**Right robot hand for small rented arms**

**Who needs it and why**
- A firm rents small robot arms to labs, colleges and trade shows. Its customers want a dexterous five-finger hand that handles things made for people: bottles, tools, pens, keys.
- Users change every week. Hands get knocked, and come back to the firm's own workshop for repair.

**What it must do**
- Each finger closes on its own. The thumb works beside the index finger and opposite the fingers.
- Push with 8 N at each fingertip and 10 N at the thumb tip (0.8 kg and 1 kg).
- Close from open to fist within 1 s.
- Keep its grip for minutes, and also when an emergency stop cuts the power.
- Pick up small things, so an open finger must not rattle.
- Survive a 50 N knock on an outstretched fingertip.

**Fit and limits**
- Arm face: ISO 9409-1-31.5-4-M5.
- At most 300 mm from arm face to longest fingertip, and 100 mm across the palm without the thumb.
- At most 900 g with its mount.
- One cable: M8, four poles, A-coded (IEC 61076-2-104), with 24 V and RS-485. At most 48 W.
- Dry indoor rooms; no washing down.

**Service**
- The workshop must be able to change one damaged finger and keep the rest of the hand.

**Volume, cost and maker**
- 200 a year.
- A middle-priced product: good parts where they carry load, nothing for show.
- The maker is a small precision machine shop. It can't pay for moulds for hard plastic, only for small, simple ones for soft parts. Two fitters assemble by hand.

# The design

**What a fingertip asks of its drive**

The middle finger has the longest lever: a 45 mm segment, then a 48.5 mm tip with its pad 39.5 mm from the middle joint. I let the middle joint follow the knuckle, at 1.03 degrees per degree when the finger is open. So 8 N at the pad asks 8 × (84.5 + 1.03 × 39.5) = 1.0 N m at the knuckle. A 50 N knock at the very tip asks 50 × (93.5 + 1.03 × 48.5) = 7.2 N m. The drive must move the first load and survive the second.

**Four drives side by side in the palm**

A motor at every joint doesn't fit. The smallest one I use is 31 mm long and its worm reaches 27.6 mm beyond it, while a finger segment is 38 or 45 mm long. Tendons from motors in the wrist would fit, but changing a finger would mean threading and tensioning them again.

So each finger has one motor behind it in the palm, and a link couples its two joints. The drive housings are 14.4 mm wide, with 18 to 21 mm from centre to centre. The palm comes to 82 mm, or about 86 mm over the thumb's collar.

**A screw that holds the grip**

A 13 mm gearmotor (18:1; 35 mN m lasting, 116 at the current limit) turns an M3 × 0.6 screw. Its nut pulls a crank of 8 mm, whose lever is 5.9 mm with the finger open. The rated load is then 1.0 / 0.0059 = 169 N. The thread takes about 55 mN m for that; with guide and pins I estimate 82, or 70% of the limit. With the finger closed the lever falls to 4.2 mm, but the folded finger needs only 0.6 N m.

Lasting torque gives only about 3.4 N at the pad. The motor therefore pushes briefly, switches off, and the screw holds. Its lead angle is 4.2 degrees, against a friction angle of 9.8 on its sloped flanks at a friction of 0.15. A two-start thread would close twice as fast, but 8.3 degrees leaves little margin, so it would need a brake.

The knock puts 1.2 kN on the screw. The F3-8M thrust bearing that suits the worms is rated at 590 N static, so the fingers get F6-12M, at 1,590 N. A bronze retainer behind the screw sets its end play, takes thrust the other way and carries the motor.

**From nut to fingertip**

The drag link is bearing bronze, 3 mm thick on 3 mm hardened pins: 169 / 9 = 19 MPa in its eyes. The coupling link is 304 steel, 3 × 2 mm, with a bush at each end. Both are laser-cut and reamed, which needs no tooling. The aluminium segments are milled with their pivot holes in one set-up, so the axes stay parallel.

Running joints need play, and play rattles. A tension spring in the finger's back pulls it straight with 2.7 N when open, so pins, thread and bearing rest on the side that a grip loads. At the middle joint that is 2.7 × 3.3 = 8.9 N mm, and at the knuckle 9.2.

With the palm down the middle finger's weight asks about 14 N mm at the knuckle, more than the spring gives. The controller therefore slows an opening finger down, winds it against its stop with 0.2 A and switches off. That presses it there with about 0.1 N m, which the screw holds. The spring then has only the fingertip to carry: 11 g at 21 mm, or 2.3 N mm.

**A thumb with two worms**

The thumb swings 80 degrees round an upright axis and bends 57 degrees. The gaps between the finger housings are 4 to 6 mm, too narrow for another motor. The swing motor therefore lies across the heel of the palm, and the flexion motor rides inside the thumb.

- Swing: 10 N sideways, 74 mm out, asks 0.74 N m. The motor gives 106 mN m × 30 × 0.30 = 0.95 N m.
- Flexion: 10 N at 63 mm asks 0.63 N m. The motor gives 130 mN m × 40 × 0.30 = 1.56 N m.

Both worms have a lead angle of 4.9 degrees, against a friction angle of 9.1 at 0.15, and hold without power. All four fingers can press 32 N on the thumb, which is 2.0 N m, or 168 N at the 12 mm pitch radius of the flexion wheel. The worms are hardened steel and the wheels bronze. A magnet in the swing spindle gives that angle directly.

**A keel behind four fingers**

Four fingertips push back with 32 N, about 150 mm above the foot of the keel: 4.8 N m. The chassis is a milled plate, 5 mm thick in its spine, with windows for wires and plug. At its weakest height only 21.8 mm of plate is left, with a second moment of 227 mm⁴. A keel 4 mm wide runs up between the ring and middle drives. Where it stands 14.3 mm deep it adds 975 mm⁴ in space that was empty. I estimate 0.4 to 0.5 mm of give at the pads, to be tested.

**Covers and skin**

At 200 a year a mould for hard covers doesn't pay, so both covers are sintered PA12 with a 1.8 mm wall, and their bosses cost nothing extra. Soft parts get small press moulds, all but the boot. The silicone fingertips are moulded round their metal cores, and the palm has a ribbed NBR pad. A folded silicone boot, 1.2 mm thick, closes the thumb's root, where both worm gears lie. Its mould needs a loose core and a stepped parting line, so it is printed, where these add no work, and the boot is cast in it from pourable silicone. The finger joints stay open, which dry rooms allow.

**Wrist and cable**

The arm's bolts would lie inside the wrist tube, out of reach. A separate flange is therefore bolted to the arm first, and the 51 mm tube goes over it and is screwed from outside. Unevenly spaced screws and a dowel allow one position only.

The M8 socket sits in the back of the tube. Its wires rise through a grommet and a clamp to the controller under the back cover. Each motor lead has its own plug. The thumb's lead crosses both axes in a slack loop inside the boot, held by a clip 4 mm from the swing axis.

**Assembly, and changing a finger**

Each finger is built with its drive as one unit, located by two dowels and held by four M2 screws from behind. The fingers go on the chassis at the bench, and the chassis on the wrist plate beside the finished thumb. Controller, boot, sleeve, covers, tube and flange follow.

The thumb stands in front of the index and middle drives, so these two can't come out forward while the chassis is in place. To change one, the fitter takes off tube, covers and controller, frees the supply lead from its clamp, draws the chassis out to the back, and undoes the finger's four screws. The ring and little fingers come out forward once covers and controller are off, the little finger after the stay that holds the palm cover.

**Check against the brief**

- Separate fingers, and a thumb for both places: met, with one motor for each finger and 80 degrees of swing.
- Arm face and cable: met, with holes for four M5 bolts on 31.5 mm and a four-pole A-coded M8 socket.
- Length: met, 262.5 of 300 mm.
- Palm width: met, about 86 of 100 mm at the collar.
- Mass: met by estimate. I budgeted 670 g; the parts add up to about 760 g, of 900 allowed.
- 8 N and 10 N: met by calculation, though above the lasting torque of finger and thumb motors.
- Closing time: 11.2 mm at 13.8 mm/s is 0.81 s at no-load speed. To be tested under friction.
- Grip without power: met by the lead angles; creep under vibration, and in the silicone tips, to be tested.
- 48 W: four fingers at 8 N take 4 × 0.63² × 15 = 24 W in their windings. All six motors at their limits would pass 48 W, so the controller must share the current out. To be tested.
- 50 N knock: to be tested. Thrust bearing and screw hold by calculation: 1.2 kN against 1,590 N, and 320 MPa in the screw's neck against about 700. A knock from behind loads the retainer instead, and the knuckle bracket's two M2 screws with about 600 N each across: still to be worked out. The 2 mm pin behind the knuckle is a tight spot: about 600 N from a 4 mm bush in the middle of a 10 mm span gives 1.5 GPa if its ends are taken as free; should it bend, a 2.5 mm pin halves that.
- Rattle: missed with the palm down just off the open stop, where the weight of a finger can overcome its spring; how much it rattles there is to be tested, and the spring must come to pull over 4.1 N when open. In the bending direction, met with the palm up or the hand upright. Met by calculation with the palm down and the finger wound against its stop, where the spring's 8.9 N mm carry the fingertip's 2.3. Sideways each hinge keeps 0.2 mm of play, and the thumb's worms leave about 0.4 to 0.7 mm at its tip: shims and a spring for each of the thumb's two axes must be added.
- Changing one finger: met, but for the index and middle fingers the chassis has to come out first.
- Moulds: missed in part. Only soft parts need them, but the boot's mould, with a loose core and a stepped parting line, is not a simple one. Printing it saves the work of core and steps; the life of mould and folds is to be tested, and the maker asked whether he can take it on.
- Cost: not costed; the parts must be priced for 200 a year before release.

Some weak spots stay open. There is no clutch, so a struck finger doesn't fold away. Force is judged from motor current, without touch sensors. The back cover's upper screws cut their own thread in nylon and will wear with frequent opening, so they need metal inserts. Beside the little finger's motor the cover thins to about 0.8 mm and must be thickened or proved by knocks.

One I can't accept, and there the design misses a need: after an emergency stop the hand can't be opened by hand, even if it holds someone's fingers. Before it goes to any user its cable must get a release box with a battery and a guarded button: while that is held, the hand alone gets 24 V and the command to open. Still to be worked out are the battery, a switch that keeps its current out of the arm, what sends the command while the arm is silent, and how the box fits in with the arm's emergency stop. The model doesn't have this box.

design.py (build123d, millimetres) builds the pieces and their assembly, and ends with product, the parts list, where each made piece names the folder of its shop programs. Its other words: bodies: what moves as one, the first standing still; joins: how the copies of a body hold; joints: a tree, each at 0 in the pose drawn; stops: copies that meet at the end of a range; loops: pins that close a linkage; couples: gears, screws, belts and cables; springs: their two ends; order: each copy with the way it comes from, and how far; show: about six seconds of the product at work; stands: false if it is held, hung or bolted down; mounted: what a wall, door or bench holds; slings: cloth or cord fast to two bodies; bends: pressed aside as the other moves; yearly: how many are made in a year; spec: the ratings, loads, sizes and flows of such a product; drives: what moves each axis; tools: tool points with their payload; harnesses: wires and cables with their ends, holds and runs, cut to length. Part 1 of 3:

FILE: design.py
"""Dexterous five-finger robot hand (right): six motors, ten joints, on a wrist tube."""

import functools
import math
from bisect import bisect
from itertools import accumulate

from build123d import *


# ---------------------------------------------------------------- fits and fasteners
PIVOT_D, PIN_D = 3, 2  # pivot pins, and link pins and dowels; all m6
TIGHT, SLIP, FREE = -0.02, 0.01, 0.02  # reamers for a bought pin that is pressed in, that is pushed in, and that locates
RUNNING, CLOSING = 0.04, 0.01  # a bore that runs on such a pin is so much larger, and a bush is made wider again by what pressing takes from it
LEAD_IN, STOP_GAP = 0.3, 0.05
CLEAR = {1.6: 1.8, 2: 2.4, 2.2: 2.5, 3: 3.4, 4: 4.5, 5: 5.5}
PITCH = {1.6: 0.35, 2: 0.4, 3: 0.5, 4: 0.7}
CAP_HEAD = {1.6: (3, 1.5), 2: (3.8, 1.5), 3: (5.5, 2.5)}  # ISO 4762: head, key
SUNK_HEAD = {3: (6.72, 2), 4: (8.96, 2.5)}  # ISO 10642: head, key
TAPPING_D, TAPPING_PILOT, TAPPING_L, COVER_SCREW_L = 2.2, 1.7, 9.5, 13
BUSH_SEAT, BUSH_PRESS, BUSH_L, BUSH_FLANGE_D, BUSH_FLANGE = 4.5, 0.03, 2.3, 6, 0.5
DOWEL_SEAT = 2.5  # locating dowels are pressed in so far, and stand out as far
FORK, TONGUE = 10, 8.8  # every hinge: a tongue and two bush flanges in a fork

# ---------------------------------------------------------------- wrist; heights count from the top of the bright ring
WRIST_Z = 76.5
TUBE_D, TUBE_BORE, TUBE_L = 51, 46, 70
SPIGOT_D, SPIGOT_BORE, SPIGOT_END = TUBE_BORE - 0.06, 38, -16
RING_D, RING_T = 50.4, 1.5
DECK_D, DECK_Z, DECK_T = 43, 5, 4
TUBE_END = -RING_T - TUBE_L
TUBE_SCREW_Z, TUBE_SCREW_ANGLES, TUBE_SCREW_SUNK = -11.5, (-73, 47, 167), 0.1
TUBE_KEY_D, TUBE_KEY_L, TUBE_KEY_Z, TUBE_NOTCH_W = 3, 6, -4.5, 3.05  # a dowel in a notch at the back clocks the hand in its tube
FOOT_BORE, FOOT_L, FLANGE_T, FLANGE_PLUG = 43, 11.5, DOWEL_SEAT, 9  # the tube's thick lower end, and the flange in it
PLUG_D = FOOT_BORE - 0.06
FLANGE_SCREW_Z, FLANGE_SCREW_ANGLES, FLANGE_THREAD_L = 5.6, (45, 150, 300), 7.3  # uneven: they lie between the arm's bolts, and fit one way only
ARM_PCD, ARM_PILOT_D, ARM_PILOT_L, ARM_DOWEL, ARM_HEAD_D, ARM_GRIP = 31.5, 19.98, 2.5, 5, 9.5, 5.5  # ISO 9409-1-31.5-4-M5
SOCKET_Z, SOCKET_SEAT, SOCKET_SEAT_D, SOCKET_WALL, SOCKET_PLAY = -48, 24.7, 14, 1.6, 0.1  # the tube is spot-faced on both sides
SOCKET_THREAD, SOCKET_PITCH, SOCKET_FLAT, SOCKET_FACE, SOCKET_BORE, SOCKET_DEPTH = 8, 1, 3.3, 7.4, 5.5, 7  # male M8 of IEC 61076-2-104
SOCKET_FLANGE_D, SOCKET_FLANGE_T, SOCKET_TAIL, SOCKET_NUT, SOCKET_NUT_T = 10, 2, 8, 10, 2
SOCKET_PIN_D, SOCKET_PINS = 1, [(-1.7, -0.5), (-1.075, 1.45), (1.7, -0.5), (1.075, 1.45)]  # poles 1 to 4 of that standard, seen on the face
CHASSIS_DOWEL, PLATFORM_DOWEL = (9.5, 7.4), (-7, -15)  # on the deck
GROMMET_AT, GROMMET_HOLE, GROMMET_PANEL, GROMMET_WELL = (0, 11.5), 8, 1.5, 14  # it lies in a well of the deck
GROMMET_Z, WRIST_SCREW_L, WRIST_THREAD_L = DECK_Z - DECK_T + GROMMET_PANEL, 10, 7

# ---------------------------------------------------------------- fingers; (u, v) is toward the palm side and along the finger
KNUCKLE_Y = -3
FINGERS = {  # knuckle x and z, fan angle, proximal segment, distal segment
    "index": (26, 90.5, 2, "short", "long"),
    "middle": (5, 95, 0.5, "long", "long"),
    "ring": (-15, 93, -0.5, "long", "medium"),
    "little": (-34.5, 87, -2.5, "short", "short"),
}
PROXIMAL_L = {"short": 38, "long": 45}
DISTAL_L = {"long": (48.5, 17), "medium": (39.5, 14), "short": (34.5, 11)}  # length, and how far the tip curves forward
KNUCKLE_RANGE = 90
FINGER_W, FINGER_FRONT, FINGER_BACK, FINGER_EDGE = 14, 6.5, -7.5, 3
FINGER_T = FINGER_FRONT - FINGER_BACK
SHOULDER_V, EYE_R, NOSE_V, NOSE_R = 7.1, 3.75, 5, 6
WINDOW_L, WINDOW_FLOOR, SLOT_L, SLOT_W, SLOT_FLOOR, NOSE_TAPER = 12, -6.5, 20.5, 2.3, -2, 1.1
BACK_SLOT_W, BACK_SLOT_FLOOR, BACK_SLOT_STEP = 4.2, 3.5, 6.5
CORNER_R, WIDE_CORNER_R = 1.6, 2.6  # left by cutters of 3 and 5
LUG_W, LUG_R = 6, 3.1
DRAG_L, DRAG_T, DRAG_EYE_R, DRAG_SLOT = 11.6, 3, 2.7, 3.2
LINK_T, LINK_W = 2, 3
LINK_BUSH_D, LINK_BUSH_L, LINK_HEAD_R, DISTAL_SLOT, LINK_PIN_L = 3, 4, 2.5, 4.2, 8
TIP_START = 6.8
CORE_W, CORE_BACK, CORE_FRONT, CORE_TOE, KEY_D = 5, 4.4, 3, 7.8, 3


def polar(r, degrees):
    return r * math.cos(math.radians(degrees)), r * math.sin(math.radians(degrees))


CRANK_R, CRANK_ANGLE = 8, 34  # drag link's pin on the proximal segment
ROCKER_R, ROCKER_ANGLE = 5.8, 35  # coupling link's pin on the distal segment
CRANK, ROCKER = polar(CRANK_R, CRANK_ANGLE), polar(ROCKER_R, ROCKER_ANGLE)
CORE_POCKETS = [(-8, -0.6), (-2.6, 3), (1.4, ROCKER[1] + LINK_HEAD_R + 0.2)]  # room for the spring, the coupling link and its bush: from u, up to v
# A spring in each finger's back pulls it straight, as a grip does, and so takes up the play of pins, thread and bearing
HEEL, HEEL_R, SPRING_FOOT = polar(4.6, 219), 1.6, (-5.4, -23.5)  # its pins in the distal and the proximal segment, from the middle joint
SPRING_WIRE, SPRING_D, SPRING_COILS, SPRING_FREE = 0.45, 3.6, 32, 19.6  # 0.42 N/mm, soft enough for its hooks to last millions of strokes
SPRING_TENSION = 1.4  # N wound in; it pulls 2.7 N with the finger open and 5.3 N in a fist
SPRING_GROOVE_FLOOR = -7  # in the window's floor, where the coils swing back as the finger bends
ANCHOR = polar(5.6, 128)  # coupling link's pin on the knuckle bracket
BRACKET_W, BRACKET_BACK, BRACKET_FOOT, BRACKET_WALL, HORN = 14.4, -8, -14, 3.3, (-11, 8.6)
BAR_U, BAR_V, BAR_R = (10.6, 12.6), (-9.4, -FINGER_FRONT - STOP_GAP), 4.5  # the rounded lip that the closed finger stops on
BRACKET_SCREWS, HOUSING_SCREWS = [(-2.2, -10), (2.2, -10)], [(-5.2, -18), (5.2, -18)]  # x, v
HOUSING_DOWELS = [(-5, -21.5), (5, -21.5)]

# ---------------------------------------------------------------- drives; all six share the nose thread; z counts from the motor's face
NOSE_D, NOSE_PITCH, NOSE_L, NOSE_TAPPED, NOSE_DRILLED = 9, 0.5, 2.5, 5.7, 6.6
BEARING_BORE, BEARING_D, BEARING_W, WASHER_T, WASHER_EASE = 3, 8, 3.5, 1, 0.2  # thrust ball bearing F3-8M, on the worms
THRUST_BORE, THRUST_D, THRUST_W = 6, 12, 4.5  # thrust ball bearing F6-12M, on the lead screws
JOURNAL_D, SEAT_D, END_PLAY = BEARING_BORE - 0.01, BEARING_D + 0.02, 0.02  # both washers slide into place, and the threaded retainer sets the end play
RETAINER_Z, RETAINER_END, RETAINER_SLOT_W, RETAINER_SLOT_L = 2.8, 5.4, 1, 0.7
SHAFT_END, DRIVE_SLOT_L, SCREW_POCKET, WORM_SLOT_W = 3, 2.3, (3.9, 1.6), 1  # the gearhead's flatted shaft floats in the screw's pocket or the worm's slot
FINGER_MOTOR, SWING_MOTOR, FLEX_MOTOR, ENCODER_L = (13, 10, 40), (10, 9, 31), (10, 9, 36), 2  # diameter, gearhead, length with encoder
MOTOR_V, SCREW_D, SCREW_LEAD, SCREW_TOP, RELIEF_D, RELIEF_L = -33.2, 3, 0.6, -7, 2.2, 1.1
SCREW_COLLAR_D, SCREW_BEARING = 10, 4.5
SCREW_SEAT = SCREW_BEARING + THRUST_W
GLAND_D, GLAND_L, GLAND_PROUD, GLAND_TAPPED = 12.5, 4.2, 0.3, 4.7  # the screw's retainer, M12.5 x 0.5; the motor seats on it
HOUSING_END = MOTOR_V + GLAND_PROUD
SCREW_THREAD = (SCREW_SEAT + 0.2, SCREW_TOP - MOTOR_V)
GUIDE_D, GUIDE_SLOT, GUIDE_TOP, GUIDE_FRONT, GUIDE_PLAY = 7.5, 6.4, -5, 4, 0.03
GUIDE_SLOT_FLOOR, GUIDE_SLOT_END, HOUSING_FRONT, HOUSING_EDGE = 1.5, -23, 7.2, 3
NUT_L, NUT_PIN_U, NUT_EDGE, NUT_LUG_W, NUT_LUG_L = 8.5, 5, 2.9, 6.2, 5.8
MODULE, WORM_D, WORM_L, BACKLASH, PRESSURE_ANGLE = 0.6, 7, 8, 0.04, 20  # the backlash comes off the worm, and as much off the wheel
WORM_LEAD, LEAD_ANGLE = math.pi * MODULE, math.degrees(math.atan(MODULE / WORM_D))
SWING_TEETH, FLEX_TEETH, WHEEL_W, WHEEL_PIN_R, SPRING_PIN_D, SPRING_PIN_L = 30, 40, 5, 6, 1.5, 8
WHEEL_D = {teeth: MODULE * (teeth + 3) for teeth in (SWING_TEETH, FLEX_TEETH)}
SWING_CENTRES, CENTRES = ((MODULE * teeth + WORM_D) / 2 for teeth in WHEEL_D)
SECTOR_BACK, SECTOR_TOP, SECTOR_CORNER_R = -4.5, 7.5, 7  # the flexion wheel is cut down to the teeth that it uses
WORM_BEARING, SWING_REACH, FLEX_REACH, WORM_COLLAR_D, WORM_COUPLING_D = 7.9, 5, 5.6, 5, 3.6  # reach: from the worm's middle to its far bearing
SWING_FACE, FLEX_FACE = WORM_BEARING + BEARING_W + SWING_REACH, 18  # worm's middle to motor
WORM_BOX, SWING_BOX, END_WALL = 5.8, 5.5, 2.4  # half the worm housings; the far wall, which carries a bush
SWING_END, FLEX_END = (reach + BEARING_W + END_WALL for reach in (SWING_REACH, FLEX_REACH))

# ---------------------------------------------------------------- thumb; (r, z) is out from the swing axis and up
SWING_X, SWING_Y, SWING_REST, SWING_RANGE = 22, -15, 18, 80
FLEX_PIVOT, THUMB_RISE, FLEX_RANGE = (19.2, 29.7), 44, 57
WORM_Z, WHEEL_ROOM_R = DECK_Z + SWING_BOX, WHEEL_D[SWING_TEETH] / 2 + 0.4
CARRIER_FOOT, CARRIER_TOP, CARRIER_BACK, CARRIER_HEEL, CARRIER_TOE, CARRIER_HEAD_R = WORM_Z + WHEEL_W / 2, 28, -2.8, -5.3, 8.2, 14
SHELF_Z, POST_TOP = WORM_Z - WHEEL_W / 2 - BUSH_FLANGE - 0.1, CARRIER_TOP + BUSH_FLANGE + 0.1
POST_X, POST_L, POST_W, DOWEL_PITCH, BOSS_R = 5.3, 12.4, 6, 8.4, 4.2
PLATFORM_LEFT, PLATFORM_STEP, PLATFORM_SCREWS = -10, 10, [(3, -15), (9.5, -10.3)]
PLATFORM_TIP, PLATFORM_RELIEF = 31.3, (27.5, -5.6, 6.5)  # the end that overhangs the deck is cut back for boot and covers
SUPPORT_T, SENSOR_Z, SENSOR_X, SENSOR_PADS_X, SENSOR_W, BOARD_T = 3, 38, (-4.4, 25.5), -2.9, 7, 1
SUPPORT_GRIP, SUPPORT_HEAD_D, SUPPORT_DOWEL_L, SENSOR_THREAD_L = 4, 4.2, DOWEL_SEAT + 0.5, 4.4
SPINDLE_END, SPINDLE_NECK, SPINDLE_HEAD_Z, SPINDLE_HEAD_D, SPINDLE_TOP, MAGNET_D, MAGNET_T = 5.2, 4, 32.2, 5.8, 35.7, 4, 2
SPINDLE_BUSH = (SPINDLE_NECK, 5, 6.5)  # bore, seat, flange
SET_SCREW_Z, SET_SCREW_L, SET_SCREW_THREAD, SPINDLE_FLAT, SPINDLE_FLAT_L = 20.5, 3, 3.9, 1.2, 4
CLIP_AT, CLIP_TURN, CLIP_BORE, CLIP_T = (19, -12.5, 42), -55, 2.4, 1.5
BODY_W, BODY_EDGE, BODY_EYE_R, BODY_FLANGE, BODY_FLANGE_T, BODY_SCREW, BODY_POCKET = 15, 0.6, 4.5, 10.4, 3, 8.1, (6.4, 18, 2.3)  # the pocket's width, length and floor
CUFF, CUFF_SIZE, CUFF_WALL, BOOT_WALL, SLEEVE_WALL = (21.5, 24.5), (12.7, 11.7), 2.7, 1.2, 1.5  # along the thumb; half height and half width
CORE_ROOM_END, CUFF_BARB, CUFF_STRETCH = 59, 1.1, 0.5
SLEEVE_BEAD, SLEEVE_BEAD_AT, SLEEVE_STRETCH = 0.8, (2, 5), 0.1  # a bead inside the sleeve's mouth lies in a groove of the core
LEAD_SLOT, LEAD_GROOVE_W, LEAD_GROOVE_Y, LEAD_GROOVE_Z = 3.6, 5.4, 5.5, 7  # the flexion lead's way along core and body
GRIP_Y, GRIP_Z, GRIP_L, GRIP_SLIT, GRIP_BORE = 7, 22, 5, 1.6, 2.8  # that lead, 3 across in its sleeve, is pressed into core and clip from outside


def on_thumb(along, up, flexion=0):
    """(r, z) of a place along the thumb's axis from its worm, and up toward the pivot's side."""
    (a, b), (c, d) = polar(along, THUMB_RISE + flexion), polar(up - CENTRES, THUMB_RISE + flexion + 90)
    return FLEX_PIVOT[0] + a + c, FLEX_PIVOT[1] + b + d


# Sections of boot and thumb: top r and z, bottom r and z, half width, shift to the back, turn, fullness
BOOT_ROWS = [
    (2.8, 47.2, 2.8, 2.3, 19.1, 0.3, 36, 4),
    (3.7, 47.3, 4.6, 1.9, 19.2, -0.2, 36, 3.7),
    (6.2, 48.6, 8.6, -2.1, 20.8, -0.8, 29, 3),
    (13, 42, 11.8, 0.8, 14, 0.1, 24, 2.3),
    (15.7, 43.2, 16.4, -5.2, 19.2, 0.5, 11, 2.6),
    (19.4, 40.4, 20.4, -0.5, 15, 0.7, 10, 2.4),
    (21.7, 42.8, 25.6, -4.8, 17.6, 0.6, 2, 2.5),
    (25.1, 40.3, 31.8, 0.1, 14.8, 0.2, 2, 2.4),
    (27.7, 42.4, 35, -1.4, 17.1, 0.1, -1, 2.4),
    (30.5, 42.6, 41, 3.2, 16, 0, 0, 2.3),
    (32.7, 42.5, 46, 9.6, 15, 0, 0, 2.3),
    (34.3, 42.5, 49, 16.2, 13.7, 0, 0, 2.3),
    (35.5, 42.5, 51.5, 20.6, 12.5, 0, 0, 2.3),
    (*on_thumb(CUFF[0], CUFF_SIZE[0]), *on_thumb(CUFF[0], -CUFF_SIZE[0]), CUFF_SIZE[1], 0, 0, 2.2),
]
# The swing draws out the boot's back, so the folds are deeper there, lean toward the tip, and stand upright for the mould: each section's swell, lean, righting and droop
BOOT_FOLDS = [(0, 0, 0, 0), (-0.5, 0.05, 1.1, 0.03), (-0.4, 0.11, 1.05, 0.13), (-0.5, 0.24, 1, 0.17), (0.3, 0.33, 1, 0.26), (-1.3, 0.37, 1, 0.09), (2.3, 0.41, 1, 0.29),
              (-0.8, 0.35, 0.9, 0.26), (0.8, 0.34, 0.7, 0.12), (0.5, 0.19, 0.4, 0.01), (0.2, 0.07, 0.2, -0.01), (0, 0.02, 0.1, -0.01), (0, 0, 0, 0), (0, 0, 0, 0)]
FOLD_SHARE = {-180: 0, -110: 0, -60: 1, 0: 1, 50: 0.8, 90: 0, 180: 0}  # of that swell, by degrees from the back
FOLD_ROUNDING = (0.3, 0.4)  # crests and grooves are widened by so much, and by so much more behind, so that the full wall goes round them
FOLDED_ROWS, THUMB_POINTS = 8, 24
BOOT_STATIONS = [0, 0.25, 0.5, 0.75, *(k / 6 for k in range(6, 55)), 9.3, 9.7, 10.2, 10.7, 11.3, 12]  # rows of the loft, closest in the folds
THUMB_ROWS = [
    (*on_thumb(CUFF[1], 12.1), *on_thumb(CUFF[1], -12.1), 11.2, 0, 0, 2.2),
    (44.9, 50.3, 62.1, 33.2, 11, 0, 0, 2.2),
    (51.8, 56, 69.2, 40.9, 10.6, 0, 0, 2.2),
    (57.1, 60.2, 76.5, 49.6, 10.5, 0, 0, 2.2),
    (59.8, 63.4, 81.4, 56.9, 10.6, 0, 0, 2.2),
    (61.8, 68, 83.3, 66, 10.4, 0, 0, 2.2),
    (64.2, 74, 84.6, 73, 9.8, 0, 0, 2.2),
    (67.2, 79.3, 85.4, 78.8, 8.5, 0, 0, 2.2),
    (71, 83.3, 84.8, 82.9, 6.2, 0, 0, 2.1),
    (75, 85.4, 82.4, 85, 3.3, 0, 0, 2),
    (77.9, 86, 79.1, 85.9, 0.6, 0, 0, 2),
]
NECK_L, NECK_T, LIP_T, LIP_H, COLLAR_WALL = 1.6, 1.6, 1, 1, 1.9  # the boot's lip is trapped behind the covers all round
NECK_SQUEEZED, BOOT_RING_T, BOOT_RING_FLANGE = 1.2, 1, 0.8  # the neck is bonded on a flanged ring, which squeezes it by a quarter
BOOT_RING_OVER, BOOT_RING_FLAT = 0.3, 21.6  # the flange is larger than the covers' opening, and backs the lip
BOOT_RING_L = NECK_L + LIP_T + BOOT_RING_FLANGE

# ---------------------------------------------------------------- palm
PALM_ROWS = [  # z, left, right, front, back, fullness, height of the ball of the thumb
    (0.4, -24.3, 24.3, -24.3, 24.3, 2, 0),
    (3, -28.8, 31.5, -24.3, 24, 2.15, 0.3),
    (6, -32.6, 35.8, -23.9, 23.4, 2.4, 1.4),
    (14, -38.6, 37.4, -22.5, 22, 3, 3.8),
    (24, -41.5, 37.7, -21, 21, 3.5, 5.4),
    (35, -42.4, 37.7, -19.8, 20.3, 3.9, 6.2),
    (45, -43, 37.5, -19, 20, 4, 5.2),
    (53, -43.5, 37.5, -18.3, 20, 4, 1.2),
    (62, -44, 37.6, -18, 20, 4, 0),
    (72, -44.3, 37.4, -18, 20, 4, 0),
    (80, -44.4, 37.3, -17.5, 19, 4, 0),
    (86, -44.4, 37.2, -15.5, 16.8, 4, 0),
    (90, -44.2, 36.9, -11.5, 14, 4, 0),
    (92.5, -43.8, 36.2, -6.5, 10, 4, 0),
]
PALM_WALL, SEAM_Y, SEAM, SEAM_STEP = 1.8, KNUCKLE_Y, 0.3, (27, -6.5)  # from that x on, the seam runs through the boot's collar
TAIL_SIDE_GAP, TAIL_END_GAP = 0.3, 0.4  # between the covers and the little finger's motor
THENAR_X, THENAR_SPREAD = 13, 15
CREASE, CREASE_R, CREASE_DEPTH = [(-1.6, 32), (-4.4, 38.5), (-5, 44), (-1.5, 47.8), (6, 48.8)], 2, 0.4  # x, z round the ball of the thumb
NOTCH_W, NOTCH_V, NOTCH_R = 15.8, -10.7, 3
RIB_X = (-36, -25, -13, -4, 7, 21, 31)
RIB_LINES = [  # heights of the pad's lower edge, its four grooves and its upper edge at RIB_X
    (42.5, 43, 45.5, 50.5, 52.5, 51.8, 51),
    (47.5, 48.5, 51.5, 56, 57.5, 55.3, 53.5),
    (55, 56.5, 60, 63, 64, 61.5, 59.5),
    (63, 64.5, 67.5, 70, 70.8, 68.7, 67),
    (70, 71, 74.5, 77, 77.5, 75, 73.5),
    (75, 75.8, 80, 82, 82.5, 79, 78),
]
RIB_H, PAD_BACK = 1.2, -14.2
PALM_SCREWS = [(-33, -12.8, 39), (-2.6, SWING_Y - POST_W / 2, 7.4)]  # where each boss of the palm cover seats
PALM_HOLE_D, PALM_SCREW_L, PALM_SCREW_GRIP = 3.4, 5, 2.3
TOP_SCREWS, BACK_SCREWS = [(-24.5, 79), (15.4, 82)], [(-14, 17.5), (14, 17.5)]  # x, z
BACK_GRIP, BACK_BOSS_D, BACK_HOLE_D, TOP_BOSS_D = 2, 6.8, 4.6, 4.5

# ---------------------------------------------------------------- chassis and controller
CHASSIS_Y = KNUCKLE_Y - BRACKET_BACK
PLATE_T, SPINE_T, BOSS_T, FOOT_T, FOOT_TOP, FOOT_X = 3, 5, 5.5, 12, 23.5, 7.2
SPINE_X, SPINE_TOP = (-18, 20), 62
KEEL_X, KEEL_W, KEEL_H, KEEL_Z = -5, 4, 15, (16.5, 84)  # a rib between the ring and the middle drive carries the fingers' moment down to the feet
CHASSIS_SCREWS = [(side * x, y) for x, y in ((14, 7.8), (9.9, 12.6)) for side in (-1, 1)]
CHASSIS_OUTLINE = [(SPINE_X[0], DECK_Z, 0), (-FOOT_X, DECK_Z, 0), (-FOOT_X, 11, 3.1), (FOOT_X, 11, 3.1), (FOOT_X, DECK_Z, 0), (SPINE_X[1], DECK_Z, 0), (SPINE_X[1], 36, 5), (30, 42, 3), (33.4, 66, 3), (33.4, 83.4, 2),
                   (19, 85.5, 4), (11, 88, 3), (-2, 88, 3), (-21, 86, 3), (-29, 80.5, 4), (-41, 80, 2), (-41, 62, 3), (-36, 42, 3), (-26.5, 32, 3), (SPINE_X[0], 32, 3.1)]
CHASSIS_WINDOWS = [(2.2, 27, 10, 18, 3.1), (-0.9, 37.5, 16.2, 21, 3.1), (6.5, 57, 15, 11, 3.1)]  # for the leads, for the supply plug, and for weight: x, z, width, height, corner
WINDOW_PAST = 0.7  # the windows go so far into the keel, which clears the supply socket
CLAMP_AT, CLAMP_PITCH, CLAMP_W, CLAMP_T = (0, 14.5), 9.4, 4.4, 2  # grips the supply lead on the cross bar
CLAMP_SCREWS = [(CLAMP_AT[0] + side * CLAMP_PITCH / 2, CLAMP_AT[1]) for side in (-1, 1)]
BOARD_X, BOARD_Z, BOARD_Y = (-35.8, 30.6), (35, 74), CHASSIS_Y + BOSS_T
BOARD_SCREWS, BOARD_BOSS_D, BOARD_HOLE = [(-32.3, 53), (27.1, 53), (-23.5, 70.8), (15, 70.8)], 4.5, 2.2
PLUG_X = {"index": 25.7, "flexion": 15.75, "middle": 5.8, "ring": -11, "swing": -20.95, "little": -30.9, "sensor": -2.6}  # J1 to J7, along the board's lower edge
SUPPLY_PLUG = (-2, 43.4)  # J8, under the board in the chassis' window: x and z of its row of pins
MOTOR_NETS = {name: [net.format(name.upper()) for net in ("{}_OUT1", "{}_OUT2", "GND", "+3V3", "{}_ENC_B", "{}_ENC_A")] for name in list(PLUG_X)[:6]}
SENSOR_NETS, SUPPLY_NETS = ["+3V3", "ANGLE", "GND"], ["+24V", "GND", "RS485_A", "RS485_B"]
STAY_X, STAY_W, STAY_H, STAY_ARM, STAY_PITCH = -23.35, 4, 10, 2.9, 5.4  # carries the palm cover's upper screw
STAY_SCREWS = [(STAY_X, PALM_SCREWS[0][2] + side * STAY_PITCH / 2) for side in (-1, 1)]

UP, DOWN = (Align.CENTER, Align.CENTER, Align.MIN), (Align.CENTER, Align.CENTER, Align.MAX)
SIDE = Plane((0, 0, 0), x_dir=(0, -1, 0), z_dir=(-1, 0, 0))  # a finger's (u, v)


# ================================================================ linkage
def coupling_length(size):
    return math.dist(ANCHOR, (ROCKER[0], ROCKER[1] + PROXIMAL_L[size]))


NUT_PIN = (NUT_PIN_U, CRANK[1] - math.sqrt(DRAG_L**2 - (CRANK[0] - NUT_PIN_U) ** 2))  # with the finger open; it closes in a stroke of 11.2


# ================================================================ places
def facing(origin, way):
    """A place whose z points that way."""
    return Plane(origin, z_dir=way).location


def across(uv, x=0.0, way=1):
    """A place on a finger's cross axis at (u, v)."""
    return facing((x, -uv[0], uv[1]), (way, 0, 0))


def link_place(start, end, thickness):
    turn = math.degrees(math.atan2(end[1] - start[1], end[0] - start[0]))
    return SIDE.location * Pos(*start, -thickness / 2) * Rot(0, 0, turn)


HAND = Pos(0, 0, WRIST_Z)
KNUCKLE = {name: Pos(x, KNUCKLE_Y, z) * Rot(0, fan, 0) for name, (x, z, fan, _, _) in FINGERS.items()}
MIDDLE_JOINT = {name: KNUCKLE[name] * Pos(0, 0, PROXIMAL_L[row[3]]) for name, row in FINGERS.items()}
CARRIER = Pos(SWING_X, SWING_Y, 0) * Rot(0, 0, -SWING_REST)
THUMB_AXIS = Pos(FLEX_PIVOT[0], 0, FLEX_PIVOT[1]) * Rot(0, 90 - THUMB_RISE, 0) * Pos(CENTRES, 0, 0)  # on the carrier
THUMB = CARRIER * THUMB_AXIS
COLLAR = Plane((BOOT_ROWS[0][0], BOOT_ROWS[0][5], (BOOT_ROWS[0][1] + BOOT_ROWS[0][3]) / 2), x_dir=(0, 0, 1), z_dir=(*polar(1, -BOOT_ROWS[0][6]), 0)).location  # on the carrier
FLEX_WHEEL = CARRIER * Plane.XZ.location * Pos(FLEX_PIVOT)
SWING_BORE = Plane((SWING_X - SWING_FACE, SWING_Y + SWING_CENTRES, WORM_Z), x_dir=(0, -1, 0), z_dir=(1, 0, 0)).location
FLEX_BORE = Plane((0, 0, FLEX_FACE), x_dir=(-1, 0, 0), z_dir=(0, 0, -1)).location
DRIVE = {**{name: place * Pos(0, 0, MOTOR_V) for name, place in KNUCKLE.items()},  # each motor's face, z toward its load
         "swing": SWING_BORE * Rot(0, 0, -(90 + SWING_REST) * SWING_TEETH), "flexion": THUMB * FLEX_BORE * Rot(0, 0, (90 - THUMB_RISE) * FLEX_TEETH)}
BOARD = Plane((0, BOARD_Y, 0), x_dir=(-1, 0, 0), z_dir=(0, 1, 0)).location
SENSOR = Pos(SWING_X, SWING_Y, SENSOR_Z + BOARD_T) * Rot(180, 0, 0)
SOCKET = Plane((0, SOCKET_SEAT, SOCKET_Z), x_dir=(1, 0, 0), z_dir=(0, 1, 0)).location
CLAMP = Plane((CLAMP_AT[0], CHASSIS_Y + SPINE_T, CLAMP_AT[1]), x_dir=(1, 0, 0), z_dir=(0, 1, 0)).location
CLIP = Pos(CLIP_AT) * Rot(0, 0, CLIP_TURN)


def radial(z, r, angles=TUBE_SCREW_ANGLES):
    """Places round the tube, z pointing outward."""
    return [facing((*polar(r, angle), z), (*polar(1, angle), 0)) for angle in angles]


def from_back(points, y):
    return [facing((x, y, z), (0, 1, 0)) for x, z in points]


def from_below(*points):
    return [facing((x, y, DECK_Z), (0, 0, -1)) for x, y in points]


def on_chassis(points):
    """(x, z) of these places (x, v) of every finger."""
    return [(at.X, at.Z) for at in ((place * Pos(x, 0, v)).position for place in KNUCKLE.values() for x, v in points)]


FRAME_SCREWS, FRAME_DOWELS = on_chassis(BRACKET_SCREWS + HOUSING_SCREWS) + STAY_SCREWS, on_chassis(HOUSING_DOWELS)


# ================================================================ sketches and cutters that several pieces share
def rounded(corners):
    """A face through corners (x, y, radius)."""
    with BuildSketch(mode=Mode.PRIVATE) as sketch:
        Polygon(*[corner[:2] for corner in corners], align=None)
        for x, y, radius in corners:
            if radius:
                fillet(sketch.vertices().sort_by_distance((x, y, 0))[0], radius)
    return sketch.sketch


def turned(profile):
    """A solid of revolution about z through (diameter, z)."""
    with BuildPart(mode=Mode.PRIVATE) as body:
        with BuildSketch(Plane.XZ):
            Polygon(*[(d / 2, z) for d, z in profile], align=None)
        revolve(axis=Axis.Z)
    return body.part


def tapped(d, depth):
    """A blind tapped hole down from z = 0, with its drill's run-out and point."""
    core, drilled = d - PITCH[d], depth + 2 * PITCH[d]
    return turned([(0, 0), (d, 0), (d, -depth), (core, -depth), (core, -drilled), (0, -drilled - 0.3 * core)])


def dowel_seat(depth, fit=TIGHT):
    """A blind reamed hole down from z = 0, with its drill's run-out and point."""
    core, drilled = PIN_D - 0.2, depth + 0.7
    return turned([(0, 0), (PIN_D + fit, 0), (PIN_D + fit, -depth), (core, -depth), (core, -drilled), (0, -drilled - 0.3 * core)])


def drive_bore(seat, beyond_d, beyond_l):
    """From a motor's face: thread M9 x 0.5 for nose and retainer, lead-in, bearing seat, shoulder, and the bore beyond it."""
    core = NOSE_D - NOSE_PITCH
    return turned([(0, 0), (NOSE_D, 0), (NOSE_D, NOSE_TAPPED), (core, NOSE_TAPPED), (core, NOSE_DRILLED), (SEAT_D, NOSE_DRILLED + 0.3 * (core - SEAT_D)),
                   (SEAT_D, seat), (beyond_d, seat), (beyond_d, seat + beyond_l), (0, seat + beyond_l)])


# ================================================================ sculpted bodies
@functools.cache
def oval(n, count):
    """Points at even steps round a unit oval; n is 2 for a circle, 4 for a well filled one."""
    fine = [tuple(math.copysign(abs(c) ** (2 / n), c) for c in polar(1, k / 2)) for k in range(721)]
    run = [0, *accumulate(math.dist(a, b) for a, b in zip(fine, fine[1:]))]
    spots = [(bisect(run, s) - 1, s) for s in (run[-1] * (k + 0.5) / count for k in range(count))]
    return [tuple(a + (b - a) * (s - run[i]) / (run[i + 1] - run[i]) for a, b in zip(fine[i], fine[i + 1])) for i, s in spots]


def between(rows, stations, s):
    """The row at s, on curves that pass through the given rows and never overshoot them."""
    rates = [[(v - u) / (t1 - t0) for u, v in zip(a, b)] for a, b, t0, t1 in zip(rows, rows[1:], stations, stations[1:])]
    slopes = [rates[0], *([2 * p * q / (p + q) if p * q > 0 else 0 for p, q in zip(a, b)] for a, b in zip(rates, rates[1:])), rates[-1]]
    k = min(max(bisect(stations, s) - 1, 0), len(rows) - 2)
    h = stations[k + 1] - stations[k]
    t = (s - stations[k]) / h
    return [(1 + 2 * t) * (1 - t) ** 2 * a + t * (1 - t) ** 2 * h * p + t * t * (3 - 2 * t) * b + t * t * (t - 1) * h * q for a, b, p, q in zip(rows[k], rows[k + 1], slopes[k], slopes[k + 1])]


def even(rows, count):
    """Rows at even steps: a loft through uneven sections bulges."""
    run = [0, *accumulate(math.dist(a[:5], b[:5]) for a, b in zip(rows, rows[1:]))]
    return [between(rows, run, run[-1] * k / (count - 1)) for k in range(count)]


def hoop(points):
    return Wire([Edge.make_spline([Vector(p) for p in points], periodic=True, parameters=list(range(len(points) + 1)))])


def thenar(x):
    return math.exp(-abs((x - THENAR_X) / THENAR_SPREAD) ** 3)


def palm_section(z, left, right, front, back, n, ball):
    points = [((left + right) / 2 + (right - left) / 2 * a, b) for a, b in oval(n, 44)]
    return hoop([(x, b * (back if b > 0 else ball * thenar(x) - front), z) for x, b in points])


def palm_front(x, z):
    """y of the palm's face."""
    _, left, right, front, _, n, ball = between(PALM_ROWS, [row[0] for row in PALM_ROWS], z)
    return (front - ball * thenar(x)) * (1 - abs((2 * x - left - right) / (right - left)) ** n) ** (1 / n)


@functools.cache
def palm_body(wall=0.0):
    """The palm's skin, or with a wall the room inside it."""
    rows = PALM_ROWS
    if wall:
        heights, rows = [row[0] for row in PALM_ROWS], []
        for z in (*heights[1:-2], heights[-1] - wall):
            below, row, above = (between(PALM_ROWS, heights, z + step) for step in (-0.5, 0, 0.5))
            rows.append((z, *(row[i] + wall * math.hypot(1, above[i] - below[i]) * (1 if i % 2 else -1) for i in range(1, 5)), *row[5:]))
    return Solid.make_loft([palm_section(*row) for row in even(rows, 30)])


def thumb_point(row, a, b, grow=0.0):
    """A point of a section of boot or thumb, on the carrier's axes; (a, b) lies on the unit oval."""
    top, bottom, (half, shift, turn) = Vector(row[0], 0, row[1]), Vector(row[2], 0, row[3]), row[4:7]
    high = (top - bottom) / 2
    return bottom + high + Vector(0, shift, 0) + Vector(*polar(half + grow, 90 - turn), 0) * a + (high + high.normalized() * grow) * b


def thumb_section(row, grow=0.0):
    return hoop([thumb_point(row, a, b, grow) for a, b in oval(row[7], THUMB_POINTS)])


def boot_root(grow, start, end):
    """The boot's root outline, grown, drawn out square to its plane from start to end."""
    out = Vector(*polar(1, -BOOT_ROWS[0][6]), 0)
    return Solid.extrude(Face(thumb_section(BOOT_ROWS[0], grow)).moved(Location(out * start)), out * (end - start))


def thumb_band(row, grow, start, end):
    """A section that lies square to the thumb, grown, drawn out along it from start to end."""
    r, z = polar(1, THUMB_RISE)
    return Solid.extrude(Face(thumb_section(row, grow)).moved(Pos(r * start, 0, z * start)), Vector(r, 0, z) * (end - start))


def boot_cuff(grow, length):
    return thumb_band(BOOT_ROWS[-1], grow, 0, length)


@functools.cache
def boot_middle(s, k):
    """The middle of the boot's wall at a row or between two, at the kth point round it."""
    steps = range(len(BOOT_ROWS))
    row, (swell, _, _, droop) = between(BOOT_ROWS, steps, s), between(BOOT_FOLDS, steps, s)
    a, b = oval(row[7], THUMB_POINTS)[k % THUMB_POINTS]
    share, = between([[part] for part in FOLD_SHARE.values()], list(FOLD_SHARE), math.degrees(math.atan2(b, a)))
    along = s + (FOLD_ROUNDING[0] + FOLD_ROUNDING[1] * share) * math.sin(math.tau * min(max(s, 1), FOLDED_ROWS)) / math.tau
    (row[0], _, row[2], _, _, _, row[6], _), (_, lean, righting, _) = between(BOOT_ROWS, steps, along), between(BOOT_FOLDS, steps, along)
    point = thumb_point(row, a, b, swell * share - BOOT_WALL / 2)
    behind = math.log1p(math.exp(point.Y / 2)) * 2
    return point + Vector(lean * behind - righting * (row[0] - row[2]) / 2 * b * math.tanh(behind / 7), 0, -droop * behind * (1 + b) / 2)


def boot_section(s, inside):
    """The boot's outside or inside: half the wall from its middle, square to the skin. Up to the first row it runs straight out of the neck."""
    points, t = [], max(s, 1)
    for k, (a, b) in enumerate(oval(BOOT_ROWS[0][7], THUMB_POINTS)):
        out = (boot_middle(t, k + 1) - boot_middle(t, k - 1)).cross(boot_middle(t + 0.02, k) - boot_middle(t - 0.02, k)).normalized()
        skin, neck = boot_middle(t, k) + out * BOOT_WALL * (0.5 - inside), thumb_point(BOOT_ROWS[0], a, b, -NECK_T * inside)
        points.append(skin + (neck - skin) * (t - s))
    return hoop(points)


@functools.cache
def boot_body(inside=False, past=0.0):
    """The boot's skin with neck, lip and cuff, or the room inside it, which runs past both ends."""
    with BuildPart(mode=Mode.PRIVATE) as body:
        if not inside:
            add(boot_root(LIP_H, -NECK_L - LIP_T, -NECK_L))
        add(boot_root(-NECK_T * inside, -NECK_L - LIP_T - past, 0))
        add(Solid.make_loft([thumb_section(BOOT_ROWS[-1], -(BOOT_WALL + 0.15) * inside), *(boot_section(s, inside) for s in reversed(BOOT_STATIONS))]))
        add(boot_cuff(-(CUFF_WALL + CUFF_STRETCH) * inside, CUFF[1] - CUFF[0] + past))
    return body.part


@functools.cache
def thumb_skin(wall=0.0):
    """The thumb's skin, or with a wall its core."""
    rows = THUMB_ROWS[:-2] if wall else THUMB_ROWS
    return Solid.make_loft([thumb_section(row, -wall * (1 + (k / 23) ** 8)) for k, row in enumerate(even(rows, 24))])


def sleeve_bead(wall):
    """A ring that reaches SLEEVE_BEAD further into the thumb than that wall."""
    return thumb_band(THUMB_ROWS[0], 0, *SLEEVE_BEAD_AT) - thumb_band(THUMB_ROWS[0], -wall - SLEEVE_BEAD, 0, 10)


def tip_middle(size, v):
    """u of a distal segment's middle line."""
    length, curve = DISTAL_L[size]
    return 0.6 + curve * ((v - TIP_START) / (length - TIP_START)) ** 1.6


@functools.cache
def tip_body(size):
    length = DISTAL_L[size][0]
    rows = [(TIP_START, 6.1, 6.4), (TIP_START + 3, 6.7, 7), (length * 0.52, 6.4, 6.6), (length - 9, 6.5, 6.9)]  # v, half width, half depth
    rows += [(length - 7.5 + rise, 6.4 * out / 7.5, 6.8 * out / 7.5) for out, rise in (polar(7.5, angle) for angle in (20, 40, 58, 74, 86))]
    return Solid.make_loft([hoop([(wide * b, deep * a - tip_middle(size, v), v) for a, b in oval(2.25, 16)]) for v, wide, deep in even(rows, 30)])


# ================================================================ wrist
ARM_SCREWS, ARM_DOWEL_ANGLE = [polar(ARM_PCD / 2, 90 * k) for k in range(4)], 225
ARM_DOWEL_AT, FLANGE_DOWEL = polar(ARM_PCD / 2, ARM_DOWEL_ANGLE), polar((TUBE_D + FOOT_BORE) / 4, ARM_DOWEL_ANGLE)  # the second clocks the tube on the flange
TUBE_DOWEL, TUBE_DOWEL_L = facing((*FLANGE_DOWEL, TUBE_END), (0, 0, -1)), DOWEL_SEAT + 1
TUBE_SCREWS = {3: radial(TUBE_SCREW_Z, TUBE_D / 2), 4: radial(TUBE_END + FLANGE_SCREW_Z, TUBE_D / 2, FLANGE_SCREW_ANGLES)}
TUBE_INSIDE = [(TUBE_BORE + 2 * LEAD_IN, -RING_T), (TUBE_BORE, -RING_T - LEAD_IN), (TUBE_BORE, TUBE_END + FOOT_L + 1.5), (FOOT_BORE, TUBE_END + FOOT_L)]
SOCKET_INNER_SEAT_D = SOCKET_FLANGE_D + 0.4


def make_wrist_tube():
    top = -RING_T
    with BuildPart() as tube:
        add(turned([*TUBE_INSIDE, (FOOT_BORE, TUBE_END), (TUBE_D - 2 * LEAD_IN, TUBE_END), (TUBE_D, TUBE_END + LEAD_IN), (TUBE_D, top - LEAD_IN), (TUBE_D - 2 * LEAD_IN, top)]))
        for d, places in TUBE_SCREWS.items():
            with Locations(*places):
                CounterSinkHole(CLEAR[d] / 2, SUNK_HEAD[d][0] / 2 + TUBE_SCREW_SUNK, depth=5, counter_sink_angle=90)
        with Locations(TUBE_DOWEL):
            Hole((PIN_D + FREE) / 2, depth=TUBE_DOWEL_L)
        with BuildSketch(Plane.XZ):  # the key's notch
            with Locations((0, top)):
                SlotCenterToCenter(2 * (top - TUBE_KEY_Z + 0.3), TUBE_NOTCH_W, rotation=90)
        extrude(amount=-TUBE_D, mode=Mode.SUBTRACT)
        with Locations(SOCKET):
            Cylinder(SOCKET_SEAT_D / 2, 3, align=UP, mode=Mode.SUBTRACT)
            with Locations((0, 0, -SOCKET_WALL)):
                Cylinder(SOCKET_INNER_SEAT_D / 2, 3, align=DOWN, mode=Mode.SUBTRACT)
        with BuildSketch(Plane(SOCKET)):  # its flat keeps the socket from turning
            Circle(SOCKET_THREAD / 2 + SOCKET_PLAY)
            with Locations((0, SOCKET_FLAT + SOCKET_PLAY)):
                Rectangle(SOCKET_THREAD, 2, align=(Align.CENTER, Align.MIN), mode=Mode.SUBTRACT)
        extrude(amount=-3, mode=Mode.SUBTRACT)
    return tube.part


WRIST_PLATE_PROFILE = [(0, DECK_Z), (DECK_D - 1, DECK_Z), (DECK_D, DECK_Z - 0.5), (DECK_D, 0), (RING_D - 0.6, 0), (RING_D, -0.3), (RING_D, -RING_T), (SPIGOT_D, -RING_T),
                       (SPIGOT_D, SPIGOT_END + 0.6), (SPIGOT_D - 1.2, SPIGOT_END), (SPIGOT_BORE, SPIGOT_END), (SPIGOT_BORE, DECK_Z - DECK_T), (0, DECK_Z - DECK_T)]


def make_wrist_plate():
    with BuildPart() as plate:
        add(turned(WRIST_PLATE_PROFILE))
        with Locations(*CHASSIS_SCREWS, *PLATFORM_SCREWS):
            Hole(CLEAR[3] / 2)
        with Locations(CHASSIS_DOWEL, PLATFORM_DOWEL):
            Hole((PIN_D + FREE) / 2)
        with Locations((*GROMMET_AT, DECK_Z)):
            CounterBoreHole(GROMMET_HOLE / 2, GROMMET_WELL / 2, DECK_Z - GROMMET_Z)
        with Locations(*radial(TUBE_SCREW_Z, SPIGOT_D / 2)):
            Hole(3 / 2, depth=5)
        with Locations(*radial(TUBE_KEY_Z, SPIGOT_D / 2, [90])):
            Hole((TUBE_KEY_D + TIGHT) / 2, depth=5)
    return plate.part


ARM_FLANGE_PROFILE = [(0, FLANGE_PLUG), (PLUG_D - 1, FLANGE_PLUG), (PLUG_D, FLANGE_PLUG - 0.5), (PLUG_D, 0), (TUBE_D, 0), (TUBE_D, 0.4 - FLANGE_T), (TUBE_D - 0.8, -FLANGE_T), (ARM_PILOT_D, -FLANGE_T),
                      (ARM_PILOT_D, 0.5 - FLANGE_T - ARM_PILOT_L), (ARM_PILOT_D - 1, -FLANGE_T - ARM_PILOT_L), (0, -FLANGE_T - ARM_PILOT_L)]


def make_arm_flange():
    """ISO 9409-1-31.5-4-M5. It is bolted to the arm and stays there; the tube goes over it, on its dowel, and is screwed from outside"""
    with BuildPart() as flange:
        add(turned(ARM_FLANGE_PROFILE))
        with Locations(*[(x, y, FLANGE_PLUG) for x, y in ARM_SCREWS]):
            CounterBoreHole(CLEAR[5] / 2, ARM_HEAD_D / 2, FLANGE_PLUG + FLANGE_T - ARM_GRIP)
        with Locations(ARM_DOWEL_AT):
            Hole(ARM_DOWEL / 2)
        with Locations(FLANGE_DOWEL):
            Hole((PIN_D + TIGHT) / 2)
        with Locations(*radial(FLANGE_SCREW_Z, PLUG_D / 2, FLANGE_SCREW_ANGLES)):
            add(tapped(4, FLANGE_THREAD_L), mode=Mode.SUBTRACT)
    return flange.part


# ================================================================ palm
BACK = Plane.XZ.offset(-CHASSIS_Y)  # the chassis' face; it is drawn out backward

def make_chassis():
    with BuildPart() as chassis:
        with BuildSketch(BACK):
            add(rounded(CHASSIS_OUTLINE))
        extrude(amount=-FOOT_T)
        with BuildSketch(BACK.offset(-SPINE_T)):  # all but the feet
            Rectangle(2 * FOOT_X, 100)
            with Locations((0, FOOT_TOP)):
                Rectangle(100, 100, align=(Align.CENTER, Align.MIN))
        extrude(amount=-FOOT_T, mode=Mode.SUBTRACT)
        with BuildSketch(BACK.offset(-PLATE_T)):  # all but the spine
            Rectangle(100, 200)
            with Locations((sum(SPINE_X) / 2, 0)):
                RectangleRounded(SPINE_X[1] - SPINE_X[0], 2 * SPINE_TOP, 4, mode=Mode.SUBTRACT)
        extrude(amount=-FOOT_T, mode=Mode.SUBTRACT)
        with BuildSketch(BACK):
            with Locations((KEEL_X, KEEL_Z[0])):
                RectangleRounded(KEEL_W, KEEL_Z[1] - KEEL_Z[0], 1, align=(Align.CENTER, Align.MIN))
        extrude(amount=KEEL_H)
        with BuildSketch(BACK.offset(WINDOW_PAST)):
            for x, z, width, height, corner in CHASSIS_WINDOWS:
                with Locations((x, z)):
                    RectangleRounded(width, height, corner)
        extrude(amount=-FOOT_T, mode=Mode.SUBTRACT)
        with Locations(*from_back(BOARD_SCREWS, CHASSIS_Y)):
            Cylinder(BOARD_BOSS_D / 2, BOSS_T, align=UP)
        with Locations(*from_back(BOARD_SCREWS + CLAMP_SCREWS, CHASSIS_Y)):
            Hole(2 / 2)
        with Locations(*from_back(BACK_SCREWS, CHASSIS_Y + FOOT_T)):
            add(tapped(2, 5), mode=Mode.SUBTRACT)
        with Locations(*from_back(FRAME_SCREWS, CHASSIS_Y)):
            Hole(CLEAR[2] / 2)
        with Locations(*from_back(TOP_SCREWS, CHASSIS_Y)):
            Hole(CLEAR[TAPPING_D] / 2)
        with Locations(*from_back(FRAME_DOWELS, CHASSIS_Y)):
            Hole((PIN_D + FREE) / 2)
        with Locations(*from_below(CHASSIS_DOWEL)):
            add(dowel_seat(DOWEL_SEAT), mode=Mode.SUBTRACT)
        with Locations(*from_below(*CHASSIS_SCREWS)):
            add(tapped(3, WRIST_THREAD_L), mode=Mode.SUBTRACT)
    return chassis.part


def make_cover_stay():
    x, front, z = PALM_SCREWS[0]
    left, right = STAY_X - STAY_W / 2, STAY_X + STAY_W / 2
    with BuildPart() as stay:
        with BuildSketch(Plane.XY.offset(z)):
            add(rounded([(x - 2.5, front, 1), (right, front, 2), (right, CHASSIS_Y, 0), (left, CHASSIS_Y, 0), (left, front + STAY_ARM, WIDE_CORNER_R), (x - 2.5, front + STAY_ARM, 1)]))
        extrude(amount=STAY_H / 2, both=True)
        with Locations(*from_back(STAY_SCREWS, CHASSIS_Y)):
            add(tapped(2, 4), mode=Mode.SUBTRACT)
        with Locations(facing(PALM_SCREWS[0], (0, -1, 0))):
            Hole(1.6 / 2)
    return stay.part


def make_cable_clamp():
    """A saddle; z = 0 lies on the chassis, and the lead runs along y"""
    with BuildPart() as clamp:
        with BuildSketch():
            SlotCenterToCenter(CLAMP_PITCH, CLAMP_W)
            with GridLocations(CLAMP_PITCH, 0, 2, 1):
                Circle(CLEAR[2] / 2, mode=Mode.SUBTRACT)
        extrude(amount=CLAMP_T)
        for width, mode in ((2 * CLIP_BORE, Mode.ADD), (CLIP_BORE, Mode.SUBTRACT)):
            with BuildSketch(Plane.XZ):
                SlotCenterToCenter(CLIP_BORE - 0.2, width, rotation=90)
            extrude(amount=CLAMP_W / 2, both=True, mode=mode)
        split(bisect_by=Plane.XY)
    return clamp.part


def pad_outline(grow=0.0):
    """The ribbed pad seen from the front, (x, z)."""
    stations = [RIB_X[0] - grow, *RIB_X[1:-1], RIB_X[-1] + grow]
    with BuildSketch(mode=Mode.PRIVATE) as outline:
        with BuildLine():
            lower = Spline(*[(x, z - grow) for x, z in zip(stations, RIB_LINES[0])])
            upper = Spline(*[(x, z + grow) for x, z in zip(stations, RIB_LINES[-1])])
            Line(lower @ 0, upper @ 0)
            Line(lower @ 1, upper @ 1)
        make_face()
        fillet(outline.vertices(), 2 + grow)
    return outline.sketch


def pad_prism(grow, back):
    return Solid.extrude((Plane.XZ.offset(-back) * pad_outline(grow)).face(), Vector(0, -14, 0))


def rib_section(x):
    """The pad's section at x: the ribs ride on the palm's face and fade toward both sides."""
    lines = between(list(zip(*RIB_LINES)), RIB_X, x)
    height = RIB_H * (1 - abs((2 * x - RIB_X[0] - RIB_X[-1]) / (RIB_X[-1] - RIB_X[0] + 2)) ** 8)
    wave = [(low + (high - low) * part, height * rise) for low, high in zip(lines, lines[1:]) for part, rise in ((0, 0), (0.25, 0.7), (0.5, 1), (0.75, 0.7))]
    points = [Vector(x, palm_front(x, z) - rise, z) for z, rise in [(lines[0] - 1.2, 0), *wave, (lines[-1], 0), (lines[-1] + 1.2, 0)]]
    corners = [points[-1], Vector(x, PAD_BACK + 3, points[-1].Z), Vector(x, PAD_BACK + 3, points[0].Z), points[0]]
    return Wire([Edge.make_spline(points, parameters=list(range(len(points)))), *(Edge.make_line(a, b) for a, b in zip(corners, corners[1:]))])


def make_palm_pad():
    first, width = RIB_X[0] - 0.5, RIB_X[-1] - RIB_X[0] + 1
    with BuildPart() as pad:
        add(Solid.make_loft([rib_section(first + width * k / 16) for k in range(17)]))
        add(pad_prism(0, PAD_BACK), mode=Mode.INTERSECT)
    return pad.part


@functools.cache
def palm_shell():
    """Both covers as one, with the boot's collar, the pad's tray and the four notches."""
    with BuildPart(mode=Mode.PRIVATE) as room:
        add(palm_body(PALM_WALL))
        add(CARRIER * boot_root(4.2, -NECK_L, 20), mode=Mode.SUBTRACT)
        add(pad_prism(1.4, PAD_BACK + 1.3), mode=Mode.SUBTRACT)
        Cylinder(DECK_D / 2 + 0.3, DECK_Z + 0.5, align=UP)
        with Locations(DRIVE["little"]):  # the wall is eased for this motor's tail
            Cylinder(FINGER_MOTOR[0] / 2 + TAIL_SIDE_GAP, FINGER_MOTOR[2] - ENCODER_L + TAIL_END_GAP, align=DOWN)
            Cylinder(FINGER_MOTOR[0] / 2 - 1 + TAIL_SIDE_GAP, FINGER_MOTOR[2] + TAIL_END_GAP, align=DOWN)
    with BuildPart(mode=Mode.PRIVATE) as shell:
        add(palm_body())
        add(CARRIER * boot_root(COLLAR_WALL, -8, 0))
        add(CARRIER * boot_root(2.6, 0, 20), mode=Mode.SUBTRACT)
        add(room.part, mode=Mode.SUBTRACT)
        add(CARRIER * boot_root(0, -7, 1), mode=Mode.SUBTRACT)
        add(CARRIER * boot_root(LIP_H + 0.2, -BOOT_RING_L - 0.4, -NECK_L), mode=Mode.SUBTRACT)
        add(pad_prism(0.15, PAD_BACK), mode=Mode.SUBTRACT)
        with BuildSketch(*[Plane(place * Plane.XZ.offset(HORN[0] - 0.4).location) for place in KNUCKLE.values()]):
            with Locations((0, NOTCH_V)):
                RectangleRounded(NOTCH_W, 30, NOTCH_R, align=(Align.CENTER, Align.MIN))
        extrude(amount=30, mode=Mode.SUBTRACT)
    return shell.part


def bosses(places, d):
    """Round bosses from their seats out into the palm's wall."""
    with BuildPart(mode=Mode.PRIVATE) as posts:
        with Locations(*places):
            Cylinder(d / 2, 30, align=UP)
        add(palm_body(PALM_WALL / 2), mode=Mode.INTERSECT)
    return posts.part


PALM_SEATS = [facing(seat, (0, -1, 0)) for seat in PALM_SCREWS]
BACK_SEATS = from_back(TOP_SCREWS, CHASSIS_Y + PLATE_T) + from_back(BACK_SCREWS, CHASSIS_Y + FOOT_T)


def beside_seam(side):
    """All that lies in front of the covers' seam (-1), or behind it (1)."""
    (x, y), gap = SEAM_STEP, side * SEAM / 2
    with BuildPart(mode=Mode.PRIVATE) as half:
        with BuildSketch(Plane.XY.offset(-5)):
            Polygon(*[(-60, SEAM_Y + gap), (x + gap, SEAM_Y + gap), (x + gap, y + gap), (60, y + gap), (60, 60 * side), (-60, 60 * side)][::side], align=None)
        extrude(amount=120)
    return half.part


def palm_crease():
    """A round groove that runs out at both ends."""
    count, rings = 12, []
    way = [Vector(x, palm_front(x, z), z) for x, z in (between(CREASE, range(len(CREASE)), (len(CREASE) - 1) * k / count) for k in range(count + 1))]
    for k, point in enumerate(way):
        along = (way[min(k + 1, count)] - way[max(k - 1, 0)]).normalized()
        out = Vector(palm_front(point.X + 0.5, point.Z) - palm_front(point.X - 0.5, point.Z), -1, palm_front(point.X, point.Z + 0.5) - palm_front(point.X, point.Z - 0.5)).normalized()
        centre = point + out * (CREASE_R - CREASE_DEPTH * (1 - 1.6 * (2 * k / count - 1) ** 4))
        rings.append(hoop([centre + (out * a + along.cross(out) * b) * CREASE_R for a, b in oval(2, 12)]))
    return Solid.make_loft(rings)


def make_palm_cover():
    with BuildPart() as cover:
        add(palm_shell())
        add(beside_seam(-1), mode=Mode.INTERSECT)
        add(palm_crease(), mode=Mode.SUBTRACT)
        add(bosses(PALM_SEATS, PALM_HOLE_D + 2.2))
        add(bosses([facing((x, CHASSIS_Y, z), (0, -1, 0)) for x, z in TOP_SCREWS], TOP_BOSS_D) - pad_prism(0.4, PAD_BACK + 0.3))
        Cylinder(DECK_D / 2 + 0.25, DECK_Z + 0.3, align=UP, mode=Mode.SUBTRACT)
        with Locations(*from_back(TOP_SCREWS, CHASSIS_Y)):
            Hole(TAPPING_PILOT / 2, depth=COVER_SCREW_L - BACK_GRIP - PLATE_T + 1)
        with Locations(*[seat * Pos(0, 0, PALM_SCREW_GRIP) for seat in PALM_SEATS]):
            Cylinder(PALM_HOLE_D / 2, 10, align=UP, mode=Mode.SUBTRACT)
            Hole(CLEAR[1.6] / 2 + 0.1, depth=PALM_SCREW_GRIP + 1)
    return cover.part


def make_back_cover():
    with BuildPart() as cover:
        add(palm_shell())
        add(beside_seam(1), mode=Mode.INTERSECT)
        add(bosses(BACK_SEATS, BACK_BOSS_D))
        with Locations(*[seat * Pos(0, 0, BACK_GRIP) for seat in BACK_SEATS]):
            Cylinder(BACK_HOLE_D / 2, 20, align=UP, mode=Mode.SUBTRACT)
            Hole(CLEAR[TAPPING_D] / 2 + 0.1, depth=BACK_GRIP + 1)
    return cover.part


def make_controller_board():
    with BuildPart() as board:
        with BuildSketch():
            with Locations((-sum(BOARD_X) / 2, sum(BOARD_Z) / 2)):
                Rectangle(BOARD_X[1] - BOARD_X[0], BOARD_Z[1] - BOARD_Z[0])
            with Locations(*[(-x, z) for x, z in BOARD_SCREWS]):
                Circle(BOARD_HOLE / 2, mode=Mode.SUBTRACT)
        extrude(amount=BOARD_T)
    return board.part
